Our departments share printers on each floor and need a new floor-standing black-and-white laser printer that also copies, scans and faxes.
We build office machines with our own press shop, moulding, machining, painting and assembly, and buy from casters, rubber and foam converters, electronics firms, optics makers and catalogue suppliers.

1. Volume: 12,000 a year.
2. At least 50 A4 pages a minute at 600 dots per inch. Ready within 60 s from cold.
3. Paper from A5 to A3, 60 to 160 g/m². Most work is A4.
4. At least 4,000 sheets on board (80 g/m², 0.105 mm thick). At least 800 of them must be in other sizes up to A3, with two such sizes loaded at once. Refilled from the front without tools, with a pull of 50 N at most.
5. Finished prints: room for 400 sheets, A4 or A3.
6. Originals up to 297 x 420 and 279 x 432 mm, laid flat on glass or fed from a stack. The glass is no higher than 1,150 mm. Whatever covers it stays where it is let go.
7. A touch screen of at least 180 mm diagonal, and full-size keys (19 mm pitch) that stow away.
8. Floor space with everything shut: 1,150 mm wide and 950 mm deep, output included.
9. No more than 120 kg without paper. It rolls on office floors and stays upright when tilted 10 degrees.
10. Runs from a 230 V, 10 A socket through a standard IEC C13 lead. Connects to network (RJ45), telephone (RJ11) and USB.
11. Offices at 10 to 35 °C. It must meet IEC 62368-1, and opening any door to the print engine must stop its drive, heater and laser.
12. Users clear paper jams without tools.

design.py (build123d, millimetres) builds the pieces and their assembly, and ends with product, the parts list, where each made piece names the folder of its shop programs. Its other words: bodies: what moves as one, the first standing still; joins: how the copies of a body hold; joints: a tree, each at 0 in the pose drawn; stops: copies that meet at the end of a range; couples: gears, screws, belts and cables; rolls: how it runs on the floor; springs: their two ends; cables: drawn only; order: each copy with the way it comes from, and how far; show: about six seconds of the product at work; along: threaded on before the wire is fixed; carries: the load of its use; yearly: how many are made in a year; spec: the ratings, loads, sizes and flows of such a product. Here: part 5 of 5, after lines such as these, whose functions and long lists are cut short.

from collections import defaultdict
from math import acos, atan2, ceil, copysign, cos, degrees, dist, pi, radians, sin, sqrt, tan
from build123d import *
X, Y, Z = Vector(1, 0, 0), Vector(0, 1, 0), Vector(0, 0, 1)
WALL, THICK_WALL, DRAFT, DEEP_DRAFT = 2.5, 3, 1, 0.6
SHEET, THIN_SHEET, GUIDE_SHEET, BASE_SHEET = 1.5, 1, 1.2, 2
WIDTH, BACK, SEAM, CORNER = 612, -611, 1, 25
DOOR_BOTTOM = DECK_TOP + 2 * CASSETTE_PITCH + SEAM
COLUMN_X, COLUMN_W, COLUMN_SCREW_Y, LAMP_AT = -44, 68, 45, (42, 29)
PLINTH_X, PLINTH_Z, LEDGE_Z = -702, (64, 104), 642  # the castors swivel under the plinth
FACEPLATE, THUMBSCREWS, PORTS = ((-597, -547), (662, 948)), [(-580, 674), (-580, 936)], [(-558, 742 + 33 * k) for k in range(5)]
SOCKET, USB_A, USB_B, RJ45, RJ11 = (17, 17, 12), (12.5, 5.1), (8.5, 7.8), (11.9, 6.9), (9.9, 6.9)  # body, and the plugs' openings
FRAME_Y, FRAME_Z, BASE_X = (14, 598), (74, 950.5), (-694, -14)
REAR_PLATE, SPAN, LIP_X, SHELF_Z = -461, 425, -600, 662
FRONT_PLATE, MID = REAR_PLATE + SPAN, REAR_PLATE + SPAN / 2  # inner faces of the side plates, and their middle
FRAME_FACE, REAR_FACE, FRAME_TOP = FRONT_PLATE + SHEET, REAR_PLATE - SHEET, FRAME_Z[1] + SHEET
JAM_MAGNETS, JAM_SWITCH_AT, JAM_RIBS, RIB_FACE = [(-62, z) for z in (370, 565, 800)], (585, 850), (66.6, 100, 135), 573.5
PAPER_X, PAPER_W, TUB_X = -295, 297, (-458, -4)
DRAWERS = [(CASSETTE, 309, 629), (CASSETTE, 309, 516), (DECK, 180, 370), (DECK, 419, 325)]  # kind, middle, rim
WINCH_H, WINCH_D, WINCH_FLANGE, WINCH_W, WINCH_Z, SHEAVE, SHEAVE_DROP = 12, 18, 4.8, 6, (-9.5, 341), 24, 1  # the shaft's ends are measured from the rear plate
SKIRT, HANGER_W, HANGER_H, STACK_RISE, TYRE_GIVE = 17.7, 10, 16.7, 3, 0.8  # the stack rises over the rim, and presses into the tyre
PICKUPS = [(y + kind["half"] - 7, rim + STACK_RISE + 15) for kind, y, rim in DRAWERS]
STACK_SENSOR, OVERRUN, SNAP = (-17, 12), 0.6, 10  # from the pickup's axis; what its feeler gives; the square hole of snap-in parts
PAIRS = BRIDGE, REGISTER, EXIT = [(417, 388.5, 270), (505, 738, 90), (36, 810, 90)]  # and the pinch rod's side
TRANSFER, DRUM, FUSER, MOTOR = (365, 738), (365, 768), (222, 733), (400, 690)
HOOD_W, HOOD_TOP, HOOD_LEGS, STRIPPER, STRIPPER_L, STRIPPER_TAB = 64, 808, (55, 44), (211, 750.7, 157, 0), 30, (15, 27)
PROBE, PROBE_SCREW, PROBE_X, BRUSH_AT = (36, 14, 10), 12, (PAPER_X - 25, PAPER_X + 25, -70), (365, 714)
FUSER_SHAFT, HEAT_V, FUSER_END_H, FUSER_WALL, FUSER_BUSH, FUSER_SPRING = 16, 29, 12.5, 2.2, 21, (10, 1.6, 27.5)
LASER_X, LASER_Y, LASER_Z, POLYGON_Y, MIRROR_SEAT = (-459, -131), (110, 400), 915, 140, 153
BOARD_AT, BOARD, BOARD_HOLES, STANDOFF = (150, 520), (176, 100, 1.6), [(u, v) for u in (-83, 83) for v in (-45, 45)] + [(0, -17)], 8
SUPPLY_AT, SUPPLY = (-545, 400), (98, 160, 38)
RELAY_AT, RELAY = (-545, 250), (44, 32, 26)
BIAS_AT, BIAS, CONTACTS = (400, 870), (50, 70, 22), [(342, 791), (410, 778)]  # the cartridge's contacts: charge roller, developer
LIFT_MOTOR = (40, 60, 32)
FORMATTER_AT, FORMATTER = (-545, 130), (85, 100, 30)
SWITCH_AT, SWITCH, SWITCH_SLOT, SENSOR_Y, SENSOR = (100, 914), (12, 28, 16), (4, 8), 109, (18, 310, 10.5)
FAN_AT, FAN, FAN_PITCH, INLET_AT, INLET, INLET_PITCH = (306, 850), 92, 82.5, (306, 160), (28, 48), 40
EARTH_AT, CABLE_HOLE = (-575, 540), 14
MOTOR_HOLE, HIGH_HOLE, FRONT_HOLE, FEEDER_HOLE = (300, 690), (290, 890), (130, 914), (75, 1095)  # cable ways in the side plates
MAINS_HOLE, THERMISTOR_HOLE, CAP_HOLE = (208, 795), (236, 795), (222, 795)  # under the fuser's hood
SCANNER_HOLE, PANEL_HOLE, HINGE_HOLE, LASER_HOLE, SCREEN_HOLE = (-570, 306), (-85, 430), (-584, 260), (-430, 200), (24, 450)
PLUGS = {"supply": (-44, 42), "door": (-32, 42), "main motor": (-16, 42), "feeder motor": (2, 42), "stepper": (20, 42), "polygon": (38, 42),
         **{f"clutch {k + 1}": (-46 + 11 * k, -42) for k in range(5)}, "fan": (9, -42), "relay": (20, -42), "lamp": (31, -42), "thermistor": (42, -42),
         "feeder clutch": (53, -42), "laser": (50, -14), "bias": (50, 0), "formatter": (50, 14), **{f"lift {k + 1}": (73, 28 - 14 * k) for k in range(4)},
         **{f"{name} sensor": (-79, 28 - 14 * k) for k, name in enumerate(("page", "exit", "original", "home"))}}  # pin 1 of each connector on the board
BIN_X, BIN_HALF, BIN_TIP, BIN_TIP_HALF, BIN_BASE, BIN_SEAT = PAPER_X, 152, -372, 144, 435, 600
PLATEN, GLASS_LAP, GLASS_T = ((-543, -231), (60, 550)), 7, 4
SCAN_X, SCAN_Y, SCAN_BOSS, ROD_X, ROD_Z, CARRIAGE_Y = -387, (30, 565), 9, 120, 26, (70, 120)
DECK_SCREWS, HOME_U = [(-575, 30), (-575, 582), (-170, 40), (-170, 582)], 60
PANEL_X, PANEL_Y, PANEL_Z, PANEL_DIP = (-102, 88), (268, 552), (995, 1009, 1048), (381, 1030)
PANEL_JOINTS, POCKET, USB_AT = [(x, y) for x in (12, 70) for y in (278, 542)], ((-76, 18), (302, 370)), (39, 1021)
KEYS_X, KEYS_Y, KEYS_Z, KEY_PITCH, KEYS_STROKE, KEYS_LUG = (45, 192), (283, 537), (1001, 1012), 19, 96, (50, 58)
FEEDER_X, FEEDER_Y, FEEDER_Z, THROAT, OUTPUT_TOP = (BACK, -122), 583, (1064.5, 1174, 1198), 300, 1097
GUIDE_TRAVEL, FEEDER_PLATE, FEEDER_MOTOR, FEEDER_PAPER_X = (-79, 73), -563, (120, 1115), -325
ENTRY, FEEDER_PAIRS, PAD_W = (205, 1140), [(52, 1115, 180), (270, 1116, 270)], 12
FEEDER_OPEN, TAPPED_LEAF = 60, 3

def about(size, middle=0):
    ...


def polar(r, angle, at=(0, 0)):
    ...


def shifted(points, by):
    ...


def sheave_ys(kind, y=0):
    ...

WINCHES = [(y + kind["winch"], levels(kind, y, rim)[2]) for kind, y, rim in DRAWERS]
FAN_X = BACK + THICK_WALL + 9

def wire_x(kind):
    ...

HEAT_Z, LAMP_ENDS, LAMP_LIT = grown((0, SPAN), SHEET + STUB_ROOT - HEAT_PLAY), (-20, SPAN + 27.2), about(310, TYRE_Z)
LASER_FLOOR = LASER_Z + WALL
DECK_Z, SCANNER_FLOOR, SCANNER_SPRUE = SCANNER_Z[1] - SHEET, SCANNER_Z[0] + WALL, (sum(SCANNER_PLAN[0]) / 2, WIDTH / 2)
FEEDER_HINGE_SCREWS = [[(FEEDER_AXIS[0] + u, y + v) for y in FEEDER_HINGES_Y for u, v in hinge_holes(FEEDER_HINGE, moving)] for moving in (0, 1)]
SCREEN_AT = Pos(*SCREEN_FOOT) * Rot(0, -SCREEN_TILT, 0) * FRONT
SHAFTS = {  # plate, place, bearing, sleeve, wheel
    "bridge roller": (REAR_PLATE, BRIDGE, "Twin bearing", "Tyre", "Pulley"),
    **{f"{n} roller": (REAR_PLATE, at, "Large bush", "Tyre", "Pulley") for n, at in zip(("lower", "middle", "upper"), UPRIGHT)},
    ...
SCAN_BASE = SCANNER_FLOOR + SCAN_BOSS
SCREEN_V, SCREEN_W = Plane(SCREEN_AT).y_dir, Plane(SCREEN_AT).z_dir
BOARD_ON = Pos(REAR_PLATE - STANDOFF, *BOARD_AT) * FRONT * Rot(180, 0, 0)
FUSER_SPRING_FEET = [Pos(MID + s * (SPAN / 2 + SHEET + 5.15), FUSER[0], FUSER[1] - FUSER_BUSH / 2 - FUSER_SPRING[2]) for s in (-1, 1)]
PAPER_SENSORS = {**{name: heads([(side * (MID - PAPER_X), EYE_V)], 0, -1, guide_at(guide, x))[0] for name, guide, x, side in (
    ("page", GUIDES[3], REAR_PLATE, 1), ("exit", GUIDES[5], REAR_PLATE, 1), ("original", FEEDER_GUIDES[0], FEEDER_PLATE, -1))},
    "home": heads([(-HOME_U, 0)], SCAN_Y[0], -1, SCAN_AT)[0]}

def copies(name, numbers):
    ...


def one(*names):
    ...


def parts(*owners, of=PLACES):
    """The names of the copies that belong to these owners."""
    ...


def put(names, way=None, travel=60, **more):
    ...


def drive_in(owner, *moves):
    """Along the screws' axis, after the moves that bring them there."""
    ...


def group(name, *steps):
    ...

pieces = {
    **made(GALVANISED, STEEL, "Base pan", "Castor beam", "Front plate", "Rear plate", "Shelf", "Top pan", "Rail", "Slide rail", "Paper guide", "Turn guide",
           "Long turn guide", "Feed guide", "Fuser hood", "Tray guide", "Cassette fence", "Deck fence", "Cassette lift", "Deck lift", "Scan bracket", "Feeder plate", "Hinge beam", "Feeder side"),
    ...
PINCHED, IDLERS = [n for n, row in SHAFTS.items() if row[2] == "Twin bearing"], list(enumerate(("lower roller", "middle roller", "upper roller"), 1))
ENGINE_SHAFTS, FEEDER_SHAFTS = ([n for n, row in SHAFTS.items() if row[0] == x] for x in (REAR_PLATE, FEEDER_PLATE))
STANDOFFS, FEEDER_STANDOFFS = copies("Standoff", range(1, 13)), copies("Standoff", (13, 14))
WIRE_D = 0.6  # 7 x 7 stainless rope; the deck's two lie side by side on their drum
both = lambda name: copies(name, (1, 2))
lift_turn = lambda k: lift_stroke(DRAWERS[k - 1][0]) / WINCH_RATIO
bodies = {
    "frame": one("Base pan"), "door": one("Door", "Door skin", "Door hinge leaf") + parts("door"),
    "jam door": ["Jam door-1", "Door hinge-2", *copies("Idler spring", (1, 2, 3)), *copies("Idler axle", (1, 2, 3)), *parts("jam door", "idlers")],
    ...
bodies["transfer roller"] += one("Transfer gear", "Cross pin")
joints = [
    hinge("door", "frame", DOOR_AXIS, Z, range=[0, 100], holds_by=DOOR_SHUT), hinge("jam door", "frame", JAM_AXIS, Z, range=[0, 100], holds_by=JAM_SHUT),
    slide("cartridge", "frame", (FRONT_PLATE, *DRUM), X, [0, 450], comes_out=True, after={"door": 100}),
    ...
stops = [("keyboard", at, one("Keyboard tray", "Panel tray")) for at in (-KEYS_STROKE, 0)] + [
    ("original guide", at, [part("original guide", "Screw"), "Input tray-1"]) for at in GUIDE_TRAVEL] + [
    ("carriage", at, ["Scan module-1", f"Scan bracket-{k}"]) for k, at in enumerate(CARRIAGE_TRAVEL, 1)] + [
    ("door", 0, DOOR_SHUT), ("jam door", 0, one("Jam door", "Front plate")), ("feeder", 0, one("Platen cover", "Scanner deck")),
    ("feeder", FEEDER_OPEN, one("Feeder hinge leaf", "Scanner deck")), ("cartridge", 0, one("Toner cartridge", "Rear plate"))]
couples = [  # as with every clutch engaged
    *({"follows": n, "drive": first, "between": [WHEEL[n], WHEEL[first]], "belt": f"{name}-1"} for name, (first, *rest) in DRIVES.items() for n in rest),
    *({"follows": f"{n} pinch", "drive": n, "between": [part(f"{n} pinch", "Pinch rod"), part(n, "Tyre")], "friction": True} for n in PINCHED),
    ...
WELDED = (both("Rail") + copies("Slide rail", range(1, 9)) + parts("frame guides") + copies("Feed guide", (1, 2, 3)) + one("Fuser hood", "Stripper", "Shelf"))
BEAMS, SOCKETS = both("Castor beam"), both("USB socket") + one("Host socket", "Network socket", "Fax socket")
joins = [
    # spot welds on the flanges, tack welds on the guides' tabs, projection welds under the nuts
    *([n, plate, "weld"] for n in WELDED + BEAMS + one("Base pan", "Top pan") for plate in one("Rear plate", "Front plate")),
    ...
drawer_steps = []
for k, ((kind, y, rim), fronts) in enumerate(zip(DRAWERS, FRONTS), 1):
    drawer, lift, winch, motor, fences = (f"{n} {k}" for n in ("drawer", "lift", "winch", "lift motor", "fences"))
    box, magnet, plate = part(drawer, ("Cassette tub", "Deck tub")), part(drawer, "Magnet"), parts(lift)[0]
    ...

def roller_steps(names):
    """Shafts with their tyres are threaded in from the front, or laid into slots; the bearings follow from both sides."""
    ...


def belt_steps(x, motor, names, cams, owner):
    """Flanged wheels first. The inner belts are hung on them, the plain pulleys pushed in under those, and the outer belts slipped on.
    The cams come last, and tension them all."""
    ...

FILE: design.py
def sensor_in(k, *moves):
    return put(f"Paper sensor-{k}", path=[Plane([*PAPER_SENSORS.values()][k - 1]).z_dir * 15, *moves])


order = [
    put("Base pan"), put("Earth stud", -Z, 20), put(BEAMS, Z), put(copies("Weld nut", range(1, 5)), Z),
    group("rear wall", put("Rear plate"), put(both("Clinch nut"), Y, 10), put(STANDOFFS, X, 12)),
    put("@rear wall", Z), put(WELDED, X), put("Front plate", X), put("Top pan", Z), put(copies("Cable bushing", range(1, 5)), -X, 160),
    put(copies("Cable bushing", (5, 6)), X), put(copies("Cable bushing", (7, 8)), Z),
    *(put([f"Castor-{k}", f"Castor wheels-{k}"], -Z, 20) for k in (1, 2, 3, 4)),
    put(copies("Tray pad", (1, 2, 3, 4)), path=[[0, -1, 1], [0, -25, -20], X * 400]), sensor_in(1, Y * -500), sensor_in(2, Y * -200),
    put(["Thermal cut-out", "Thermistor", "Earthing brush"], path=[Z * -75, X * -30, Y * -260]), drive_in("probes", Z * 30, X * -30, Y * -260),
    put("Transfer contact", path=[X * -60, Y * -400]), drive_in("transfer contact"), put(both("Bias contact"), X, 460),
    group("laser unit", put("Laser base"), put(["Polygon motor", "Polygon mirror"], Z), drive_in("polygon"), put(["Scan lens", "Laser diode", "Fold mirror"], Z)),
    put("@laser unit", path=[Z * -3, Y * 520]), drive_in("laser"),
    put(["Motor-1", "Motor shaft-1"], path=[X * 40, Y * -450]), drive_in("main motor case"), *roller_steps(ENGINE_SHAFTS),
    put("Drum gear", X, 460), put("Drum bush", X, 460), put(copies("Stack sensor", (1, 2, 3, 4)), path=[X * 10, Z * -42, X * 480]),

    *(step for k in (1, 2, 3, 4) for step in (put(parts(f"slides {k}", of="Slide"), X, 460), drive_in(f"slides {k}", X * 400),
                                              put([f"Lift motor-{k}", f"Lift coupling-{k}"], -X), drive_in(f"lift case {k}"))),

    *(group(f"fuser end {k}", put(f"Fuser end-{k}"), put(f"Fuser spring-{k}", -way, 20), put(f"Fuser bush-{k}", way, 20)) for k, way in ((1, -X), (2, X))),
    put("@fuser end 1", -X), drive_in("fuser"), group("pressure roller", put("Fuser shaft"), put("Pressure sleeve", -X, 400)), put("@pressure roller", X, 520),
    group("heat roller", put("Heat roller"), *(put([f"Inner ring-{k}", f"Outer ring-{k}"], way, 20) for k, way in ((1, -X), (2, X)))),
    put("@heat roller", X, 500), put("@fuser end 2", X), drive_in("fuser front", X * -50, Y * -280), put("Fuser clip-2", X, 10),
    put("Heater lamp", X, 500), put("Fuser cap", X), drive_in("fuser cap"),
    *belt_steps(REAR_PLATE, "main motor", ENGINE_SHAFTS, range(1, 8), "cams"), put("Fuser clip-1", -X),
    put("Bias supply", -X), drive_in("bias"), put("Controller board", -X), drive_in("board"),
    put(["Power supply", "Heater relay", "Formatter"], path=[Z * 5, X * -160]), drive_in("units"), put("Toothed washer", Z, 12), put("Earth nut", Z, 12),
    put(["Toner cartridge", "Drum"], X, 500), put("Door switch-1", X), drive_in("switch"), put("Door switch-2", Y), drive_in("jam switch", Y * 60),
    group("lamp column", put("Engine column"), put("Status lamp", -X)),
    group("door", put("Door"), put("Door skin", X), put(parts("door", of="Magnet"), -X), put(["Door hinge", "Door hinge leaf"], -X), drive_in("door"),
          put("Right column", -X), drive_in("door hinge"), put("Front strip", X), drive_in("front strip")),
    group("scan drive", put("Scan bracket-2"), put(["Scan stepper", "Lead screw"], Y, 560), drive_in("stepper"), put("Scan module", -Y, 120),
          put("Scan bracket-1", -Y), put(both("Scan rod"), -Y, 620), put(parts("scan drive"), -Y), put(parts("lead screw"), -Y), sensor_in(4)),
    group("feeder top", put("Input tray"), put("Original guide", Z), put(both("Felt washer"), -Z), drive_in("original guide"),
          put("Feeder body", -Z), drive_in("input tray"), put(both("Separation pad"), -Z, 140)),
    group("lid", put("Feeder lid"), put(parts("lid"), -Z)), group("rear side", put("Feeder side-1"), put(FEEDER_STANDOFFS, X, 12)),
    group("feeder", put("Feeder plate"), put("Hinge beam", Z), put("@rear side", Z), put(parts("feeder guides"), X), put("Feeder side-2", X), sensor_in(3, Y * 200),
          put("Image sensor", path=[Z * 40, Y * 480]), drive_in("sensor"), put("Platen cover", -Z), drive_in("platen cover"), put("Platen pad", -Z),
          put("Cable bushing-10", Z), put("Cable bushing-11", -X),
          put(["Motor-2", "Motor shaft-2"], path=[X * 40, Z * 5, Y * 500]), drive_in("feeder motor case"),
          *roller_steps(FEEDER_SHAFTS), *belt_steps(FEEDER_PLATE, "feeder motor", FEEDER_SHAFTS, (8, 9), "feeder cams"),
          put("Feeder output tray", Z), drive_in("output tray"),
          put("@feeder top", Z, 140), drive_in("feeder body"), put("@lid", Z),
          *(put([f"Feeder hinge-{k}", f"Feeder hinge leaf-{k}"], -Z) for k in (1, 2)), drive_in("feeder hinges"),
          group("deck", put("Scanner deck"), put(parts("deck", of="Small clinch nut") + ["Cable bushing-9"], Z)),
          put("@deck", -Z, 120), drive_in("feeder foot"), put("Glass tape", -Z), put("Platen glass", -Z)),
    group("scanner", put("Scanner tub"), put("@scan drive", Z, 100), drive_in("brackets"), put("@feeder", Z, 120), drive_in("deck")),
    put("Scanner front", Z), drive_in("front cover"), put("@scanner", Z), drive_in("scanner, rear", X * -120), drive_in("scanner, front", Z * -40, Y * -540),
    put(["Deck column", "Cassette column-1", "Cassette column-2", "Kick strip"], X), put("@lamp column", X), put("@door", X, 80),
    drive_in("columns", X * -50, Z * 8, Y * -480), drive_in("kick strip", X * -20, Z * 90, X * 120), drive_in("door column", X * -50, Y * 60),
    put("Panel tray", Z), drive_in("panel tray"), put(parts("panel tray", of="Magnet"), X, 20),
    group("keyboard", put("Keyboard tray"), put(["Keys", *parts("keyboard")], Z)), put("@keyboard", Z),
    group("panel", put("Screen bezel"), put("Display", -SCREEN_W), put("Screen back", -SCREEN_W), put(["Screen hinge", "Screen hinge leaf"], -SCREEN_W), drive_in("screen"),
          put("Panel top", -Z), drive_in("screen foot"), put("Panel USB socket", -Y)),
    put("@panel", Z), drive_in("panel top"), put("Pocket lid", Z), put("Deck cover", -Y),
    group("exit top", put("Exit housing top"), put(["Upper strip", *both("Exit flap")], path=[Y * 3, Z * -60]), put("Lower strip", Z)),
    group("left side", put("Exit housing bottom"), put("Bin support", -Y), drive_in("support"), put("Output bin", Z, 200), drive_in("bin"),
          put(both("Paper stop"), Z), put("Prints", Z, 200), put("@exit top", Z, 250), put("Engine cover", Y), drive_in("exit housing")),
    put("@left side", -Y), drive_in("left covers, rear", Y * 90, X * -120), drive_in("left covers, front", Y * 90, X * 120), drive_in("left covers, top", X * -40, Y * 600),
    group("ports", put("Faceplate"), put(SOCKETS, -Y)), put("@ports", -Y), put(both("Thumbscrew"), -Y, 12),
    put("Plinth", path=[Z * 20, X * -200]), drive_in("plinth"),
    group("back", put("Rear cover"), put("Fan", X), drive_in("fan"), put("Mains inlet", -X), drive_in("inlet")), put("@back", -X, 120), drive_in("rear cover"),
    put("Right cover", Y), drive_in("right cover"), put(["Door hinge-2", "Door hinge leaf-2"], Y), drive_in("jam hinge"),
    *(group(f"idler {k}", put(f"Idler spring-{k}"), put(f"Idler-{k}", -Y), put(f"Idler axle-{k}", X, 140)) for k, _ in IDLERS),
    group("jam door", put("Jam door"), put(parts("jam door", of="Magnet"), -Y), *(put(f"@idler {k}", -Y) for k, _ in IDLERS), drive_in("idlers")),
    put("@jam door", Y), drive_in("jam door"), *drawer_steps]


def cable(d, colour, *points):
    """A point is (x, y, z) on the frame, or (body, (x, y, z))."""
    stops = [(p[0], Vector(p[1])) if isinstance(p, tuple) and len(p) == 2 else ("frame", Vector(p)) for p in points]
    ways = [(stops[min(k + 1, len(stops) - 1)][1] - stops[max(k - 1, 0)][1]).normalized() for k in range(len(stops))]
    return {"d": d, "finish": f"{colour} plastic", "through": [[*stop, way] for stop, way in zip(stops, ways)]}


def pair(*points, apart=Y * 2.5, d=1.4):
    beside = [(p[0], Vector(p[1]) + apart) if isinstance(p, tuple) and len(p) == 2 else Vector(p) + apart for p in points]
    return [cable(d, "red", *points), cable(d, "black", *beside)]


def plug(name):
    return [(BOARD_ON * Pos(*PLUGS[name], h)).position for h in (BOARD[2], 20, 45)]


def terminal(at, size, u, v):
    """Up from the top of a unit on the base pan."""
    return [Vector(at[0] + u, at[1] + v, FRAME_Z[0] + size[2] + h) for h in (0, 25)]


def through(x, at):
    return [(x + u, *at) for u in (-10, 10)]


def up_through(at, *levels):
    return [(*at, z) for z in levels]


def inlet(u, v):
    return [(BACK + h, INLET_AT[0] + u, INLET_AT[1] + v) for h in (30, 50)]


def formatter(k):
    return terminal(FORMATTER_AT, FORMATTER, -35 + 7 * k, 30) + [(-560, 170 + 7 * k, 620)]


def behind(place, *depths):
    return [(place * Pos(0, 0, w)).position for w in depths]


def hoist_wires(k, kind, y, rim):
    """Each runs from its drum over a sheave, and down to a hanger of the lift plate, under which it is crimped."""
    top, foot, r = rim - SHEAVE_DROP, rim - kind["depth"] + WALL + SKIRT - HANGER_H, SHEAVE / 2 - 0.5
    return [cable(WIRE_D, "grey", (f"winch {k}", (x, *polar((WINCH_D + WIRE_D) / 2, pi / 2 + s * pi / 4 + pi * (s < 0), WINCHES[k - 1]))),
                  *((f"drawer {k}", (x, *polar(r, pi / 2 - s * a, (v, top)))) for a in (-0.5, 0.5, pi / 2)), (f"lift {k}", (x, y + s * kind["hang"], foot + GUIDE_SHEET)))
            for x in about(2 * wire_x(kind), PAPER_X) for s, v in zip((-1, 1), sheave_ys(kind, y))]


LOOM_X, LAMP_Z = REAR_PLATE - 12, FUSER[1] + HEAT_V  # the leads run under the belts
HIGH_WAY, SCANNER_WAY = [(-510, HIGH_HOLE[0], 860), *through(REAR_PLATE, HIGH_HOLE)], up_through(SCANNER_HOLE, 930, 965)
FRONT_WAY, LASER_WAY = through(FRAME_FACE, FRONT_HOLE), up_through(LASER_HOLE, 903, 926)
PANEL_WAY = HIGH_WAY + up_through(PANEL_HOLE, 900, 945, 1005)
FEEDER_WAY = SCANNER_WAY + up_through(HINGE_HOLE, 1025, 1047) + [("feeder", p) for p in up_through(HINGE_HOLE, 1066, 1076) + through(FEEDER_PLATE, FEEDER_HOLE)]
MOTOR_WAY, PROBE_Z = through(REAR_PLATE, MOTOR_HOLE), HOOD_TOP - GUIDE_SHEET - PROBE[2] / 2
BIAS_OUT = [[(LOOM_X, BIAS_AT[0] + u, BIAS_AT[1] - BIAS[0] / 2 - drop) for drop in (0, 15)] for u in (-15, 15, -25)]
EARTH = up_through(EARTH_AT, 130, FRAME_Z[0] + 4)
POWER_LEAD = 2.1  # AWG 18, for the supply's lead and the doors' loop
cables = [
    # mains: the inlet's switch and fuse feed the supply, and the fuser lamp through relay and cut-out
    cable(2.6, "brown", *inlet(-7, -10), *terminal(SUPPLY_AT, SUPPLY, -20, -70)[::-1]), cable(2.6, "blue", *inlet(7, -10), *terminal(SUPPLY_AT, SUPPLY, -10, -70)[::-1]),
    cable(2.6, "#9bb52d", *inlet(0, 10), *EARTH), cable(2.6, "#9bb52d", *terminal(SUPPLY_AT, SUPPLY, 0, -70), *EARTH),
    cable(2, "#9bb52d", *EARTH[::-1], *SCANNER_WAY, *up_through(FEEDER_HINGE_SCREWS[0][1], 1020, DECK_Z - 2)),
    cable(2, "#9bb52d", *EARTH[::-1], *FEEDER_WAY[:-2], ("feeder", (*FEEDER_HINGE_SCREWS[1][1], FEEDER_Z[0] + 2))),
    cable(2.6, "brown", *inlet(-7, -10), *terminal(RELAY_AT, RELAY, -14, 12)[::-1]),
    cable(2.6, "brown", *terminal(RELAY_AT, RELAY, 14, 12), (-520, MAINS_HOLE[0], 760), *through(REAR_PLATE, MAINS_HOLE), (PROBE_X[0] - PROBE[0] / 2, FUSER[0] - 3, PROBE_Z)),
    cable(2.6, "brown", *((x, FUSER[0] - u, PROBE_Z) for x, u in ((PROBE_X[0] + 10, PROBE[1] / 2), (PROBE_X[0] + 30, 16), (PROBE_X[2], 16))),
          *through(FRAME_FACE, CAP_HOLE), *up_through((-14, FUSER[0]), 786, LAMP_Z + 6)),
    cable(2.6, "blue", (REAR_PLATE + LAMP_ENDS[0], FUSER[0], LAMP_Z), (-520, FUSER[0], LAMP_Z + 10), (-550, 300, 300), *inlet(7, -10)[::-1]),
    # 24 V and signals; the two doors' switches lie in series
    *pair(*plug("supply"), *terminal(SUPPLY_AT, SUPPLY, 20, 70)[::-1], d=POWER_LEAD), *pair(*terminal(FORMATTER_AT, FORMATTER, 0, -30), *terminal(SUPPLY_AT, SUPPLY, 0, 70)[::-1]),
    *pair(*plug("relay"), *terminal(RELAY_AT, RELAY, 0, -12)[::-1]), *pair(*plug("formatter"), *terminal(FORMATTER_AT, FORMATTER, 30, 0)[::-1]),
    cable(POWER_LEAD, "red", *plug("door"), *HIGH_WAY, *FRONT_WAY, (FRAME_FACE + 5, SWITCH_AT[0] + SWITCH[0] / 2, SWITCH_AT[1] + 6)),
    cable(POWER_LEAD, "red", (FRAME_FACE + 5, SWITCH_AT[0] + SWITCH[0] / 2, SWITCH_AT[1] - 6), *FRONT_WAY[::-1], (-420, 300, 895), (-440, 540, 880),
          (REAR_PLATE + 4, JAM_SWITCH_AT[0] - SWITCH[0] / 2, JAM_SWITCH_AT[1] + 8)),
    cable(POWER_LEAD, "black", *(p + Y * 2.5 for p in plug("door")), *HIGH_WAY, (-440, 320, 880), (-440, 540, 860), (REAR_PLATE + 4, JAM_SWITCH_AT[0] - SWITCH[0] / 2, JAM_SWITCH_AT[1] - 8)),
    *pair(*plug("lamp"), *HIGH_WAY, *FRONT_WAY, (-22, 60, 760), (-WALL - 1, LAMP_AT[0] - 1, DOOR_BOTTOM + LAMP_AT[1])),
    *pair(*plug("thermistor"), (-520, THERMISTOR_HOLE[0], 760), *through(REAR_PLATE, THERMISTOR_HOLE),
          *((PROBE_X[1] - u, FUSER[0] + v, PROBE_Z) for u, v in ((30, 16), (5, PROBE[1] / 2))), apart=Z * -2.5),
    *pair(*plug("page sensor"), *MOTOR_WAY, (-370, 330, 715), *behind(PAPER_SENSORS["page"], 20, 8)), *pair(*plug("exit sensor"), *MOTOR_WAY, *behind(PAPER_SENSORS["exit"], 60, 8)),
    *pair(*plug("original sensor"), *FEEDER_WAY, *(("feeder", p) for p in ((-470, 80, 1135), *behind(PAPER_SENSORS["original"], 16, 8)))),
    *pair(*plug("home sensor"), *SCANNER_WAY, (-540, 250, 964), *((SCAN_X + HOME_U - 6, y, z) for y, z in ((110, 959), (60, 959), (32, 959), (24, 968), (25, 983.5))), apart=X * 2.5),
    *pair(*plug("feeder clutch"), *FEEDER_WAY[:-2], *(("feeder", (FEEDER_PLATE - 12, ENTRY[0] - u, ENTRY[1])) for u in (40, 14)), apart=Z * 2.5),
    # each lift motor runs until its stack sensor opens
    *(c for k, ((y, z), (v, w)) in enumerate(zip(WINCHES, shifted(PICKUPS, STACK_SENSOR)), 1) for c in (
        *pair(*plug(f"lift {k}")[:2], (LOOM_X, 250, z + 14), (LOOM_X, y - LIFT_MOTOR[1] / 2, z + 14), apart=Z * 2.5),
        *pair((LOOM_X, y + 20, z + LIFT_MOTOR[0] / 2), (LOOM_X, v - 20, w + 10), (LOOM_X, v, w), (REAR_PLATE - 5, v, w)))),
    *pair(*plug("fan"), (FAN_X + 15, FAN_AT[0], 740), (FAN_X + 15, FAN_AT[0], FAN_AT[1] - FAN / 2 + 1)),
    *pair(*plug("main motor"), *MOTOR_WAY, (REAR_PLATE + 60, MOTOR[0] - 17.5, MOTOR[1]), apart=Z * 2.5),
    *(c for k, ((y, z), way) in enumerate([(at, [(245, at[1])]) for at in PICKUPS] + [(REGISTER[:2], [(245, 640), (425, 660), (425, 730)])], 1)
      for c in pair(*plug(f"clutch {k}")[:2], *((LOOM_X, *at) for at in (*way, (y - 24, z), (y - 14, z))), apart=Z * 2.5)),
    *pair(*plug("bias"), (LOOM_X - 40, BIAS_AT[0], 800), (LOOM_X, BIAS_AT[0], BIAS_AT[1] - BIAS[0] / 2)),
    # charge roller, developer and transfer roller each have their own bias; the frame is the return
    *(cable(2, "red", *out, (LOOM_X, *at), (REAR_PLATE - 5, *at)) for out, at in zip(BIAS_OUT, CONTACTS)),
    cable(2, "red", *BIAS_OUT[2], (LOOM_X, 310, 790), *MOTOR_WAY, (-100, 320, 700), (FRONT_PLATE - 5, BRUSH_AT[0] - PROBE[0] / 2, BRUSH_AT[1])),
    *pair(*plug("polygon"), *HIGH_WAY, *LASER_WAY, (PAPER_X - 70, POLYGON_Y - 10, 935), (PAPER_X - 22, POLYGON_Y - 15, LASER_FLOOR + 13)),
    *pair(*plug("laser"), *HIGH_WAY, *LASER_WAY, (PAPER_X - 90, POLYGON_Y + 27, LASER_FLOOR + 11)),
    *pair(*plug("stepper"), *SCANNER_WAY, (-535, 480, 962), (-535, 585, 975), (SCAN_X - 21, SCAN_Y[1] + 20, SCAN_BASE + ROD_Z)),
    *pair(*plug("feeder motor"), *FEEDER_WAY, ("feeder", (FEEDER_PLATE + 60, FEEDER_MOTOR[0], FEEDER_MOTOR[1] - 17.5))),
    *pair(*formatter(10), *HIGH_WAY, *LASER_WAY, (PAPER_X - 88, POLYGON_Y + 27, LASER_FLOOR + 18)),  # the page's dots
    *pair(*formatter(0), *SCANNER_WAY, ("carriage", (SCAN_X - PAPER_W / 2 - 6.5, sum(CARRIAGE_Y) / 2, 980))),
    *pair(*formatter(1), *FEEDER_WAY, ("feeder", (FEEDER_PAPER_X - SENSOR[1] / 2, SENSOR_Y, FEEDER_Z[0] + 6))),
    *pair(*formatter(2), *PANEL_WAY, *up_through(SCREEN_HOLE, 1025, 1056), *(("screen", (SCREEN_AT * Pos(0, 45, w)).position) for w in (-12, 9.5))),
    *pair(*formatter(3), *PANEL_WAY, (-40, 400, 1020), ("keyboard", (KEYS_X[0] + 4, 400, KEYS_Z[1] - 2.5))),
    *pair(*formatter(4), *PANEL_WAY, (-40, 330, 1025), (USB_AT[0], PANEL_Y[0] + SOCKET[2], USB_AT[1]), apart=Z * 2.5),
    *(c for k, (x, z) in enumerate(PORTS, 5) for c in pair(*formatter(k), (x, 60, z), (x, FRAME_Y[0] - SHEET + SOCKET[2], z), apart=Z * 2.5)),
    *(c for k, drawer in enumerate(DRAWERS, 1) for c in hoist_wires(k, *drawer))]
springs = [{"copy": f"Fuser spring-{k}", "from": ["frame", f.position], "to": ["frame", f.position + Z * FUSER_SPRING[2]]} for k, f in enumerate(FUSER_SPRING_FEET, 1)]

product = {
    "name": "Floor-standing A3 laser multifunction printer", "yearly": 12000, "pieces": pieces, "bodies": bodies, "joins": joins, "joints": joints,
    "stops": [dict(zip(("joint", "at", "between"), stop)) for stop in stops], "couples": couples, "springs": springs, "cables": cables, "order": order,
    "carries": [{"on": one("Output bin"), "newtons": 50}, {"on": one("Platen glass"), "newtons": 30}],
    "spec": {"size": [KEYS_X[1] - PLINTH_X, WIDTH - BIN_TIP, FEEDER_Z[2]], "volts": 230, "watts": 1030,
             "hot": {"Heat roller-1": 190, "Heater lamp-1": 550, "Heater relay-1": 60},
             "loads": [{"joint": n, "newton_metres": 0.1} for n in SHAFTS if "Tyre" in SHAFTS[n]],  # a tyre slips on the sheet at 10 N
             "work": [{"drive": "main motor", "by": "motor", "out": "exit roller", "travel": 360, "newtons": 300, "rated": 1150},
                      {"drive": "lead screw", "by": "motor", "out": "carriage", "travel": PLATEN[1][1] - PLATEN[1][0] - 10, "newtons": 5, "rated": 300},
                      {"drive": "lift motor 3", "by": "motor", "out": "lift 3", "travel": 185, "newtons": 90, "rated": 2000},
                      {"drive": "feeder", "by": "arm", "out": "feeder", "travel": FEEDER_OPEN}]},
    "rolls": {"along": X, "wheels": [[f"wheel {k}", f"Castor wheels-{k}"] for k in (1, 2, 3, 4)]},
    "show": [{"move": {"drawer 1": 300, "door": 100, "jam door": 60}, "seconds": 1}, {"move": {"drawer 1": 0, "cartridge": 220, "screen": 25}, "seconds": 0.8},
             {"move": {"cartridge": 0, "screen": 0, "jam door": 0, "keyboard": -KEYS_STROKE}, "seconds": 0.8},
             {"move": {"door": 0, "feeder": 50, "lift motor 1": 0.9 * lift_turn(1)}, "seconds": 1},
             {"move": {"lead screw": -18000, "main motor": 2700, "feeder motor": 2700, "polygon": 7200}, "light": True, "seconds": 1.8, "steady": True},
             {"move": {"feeder": 0, "lead screw": 0, "keyboard": 0, "lift motor 1": 0}, "seconds": 1}]}
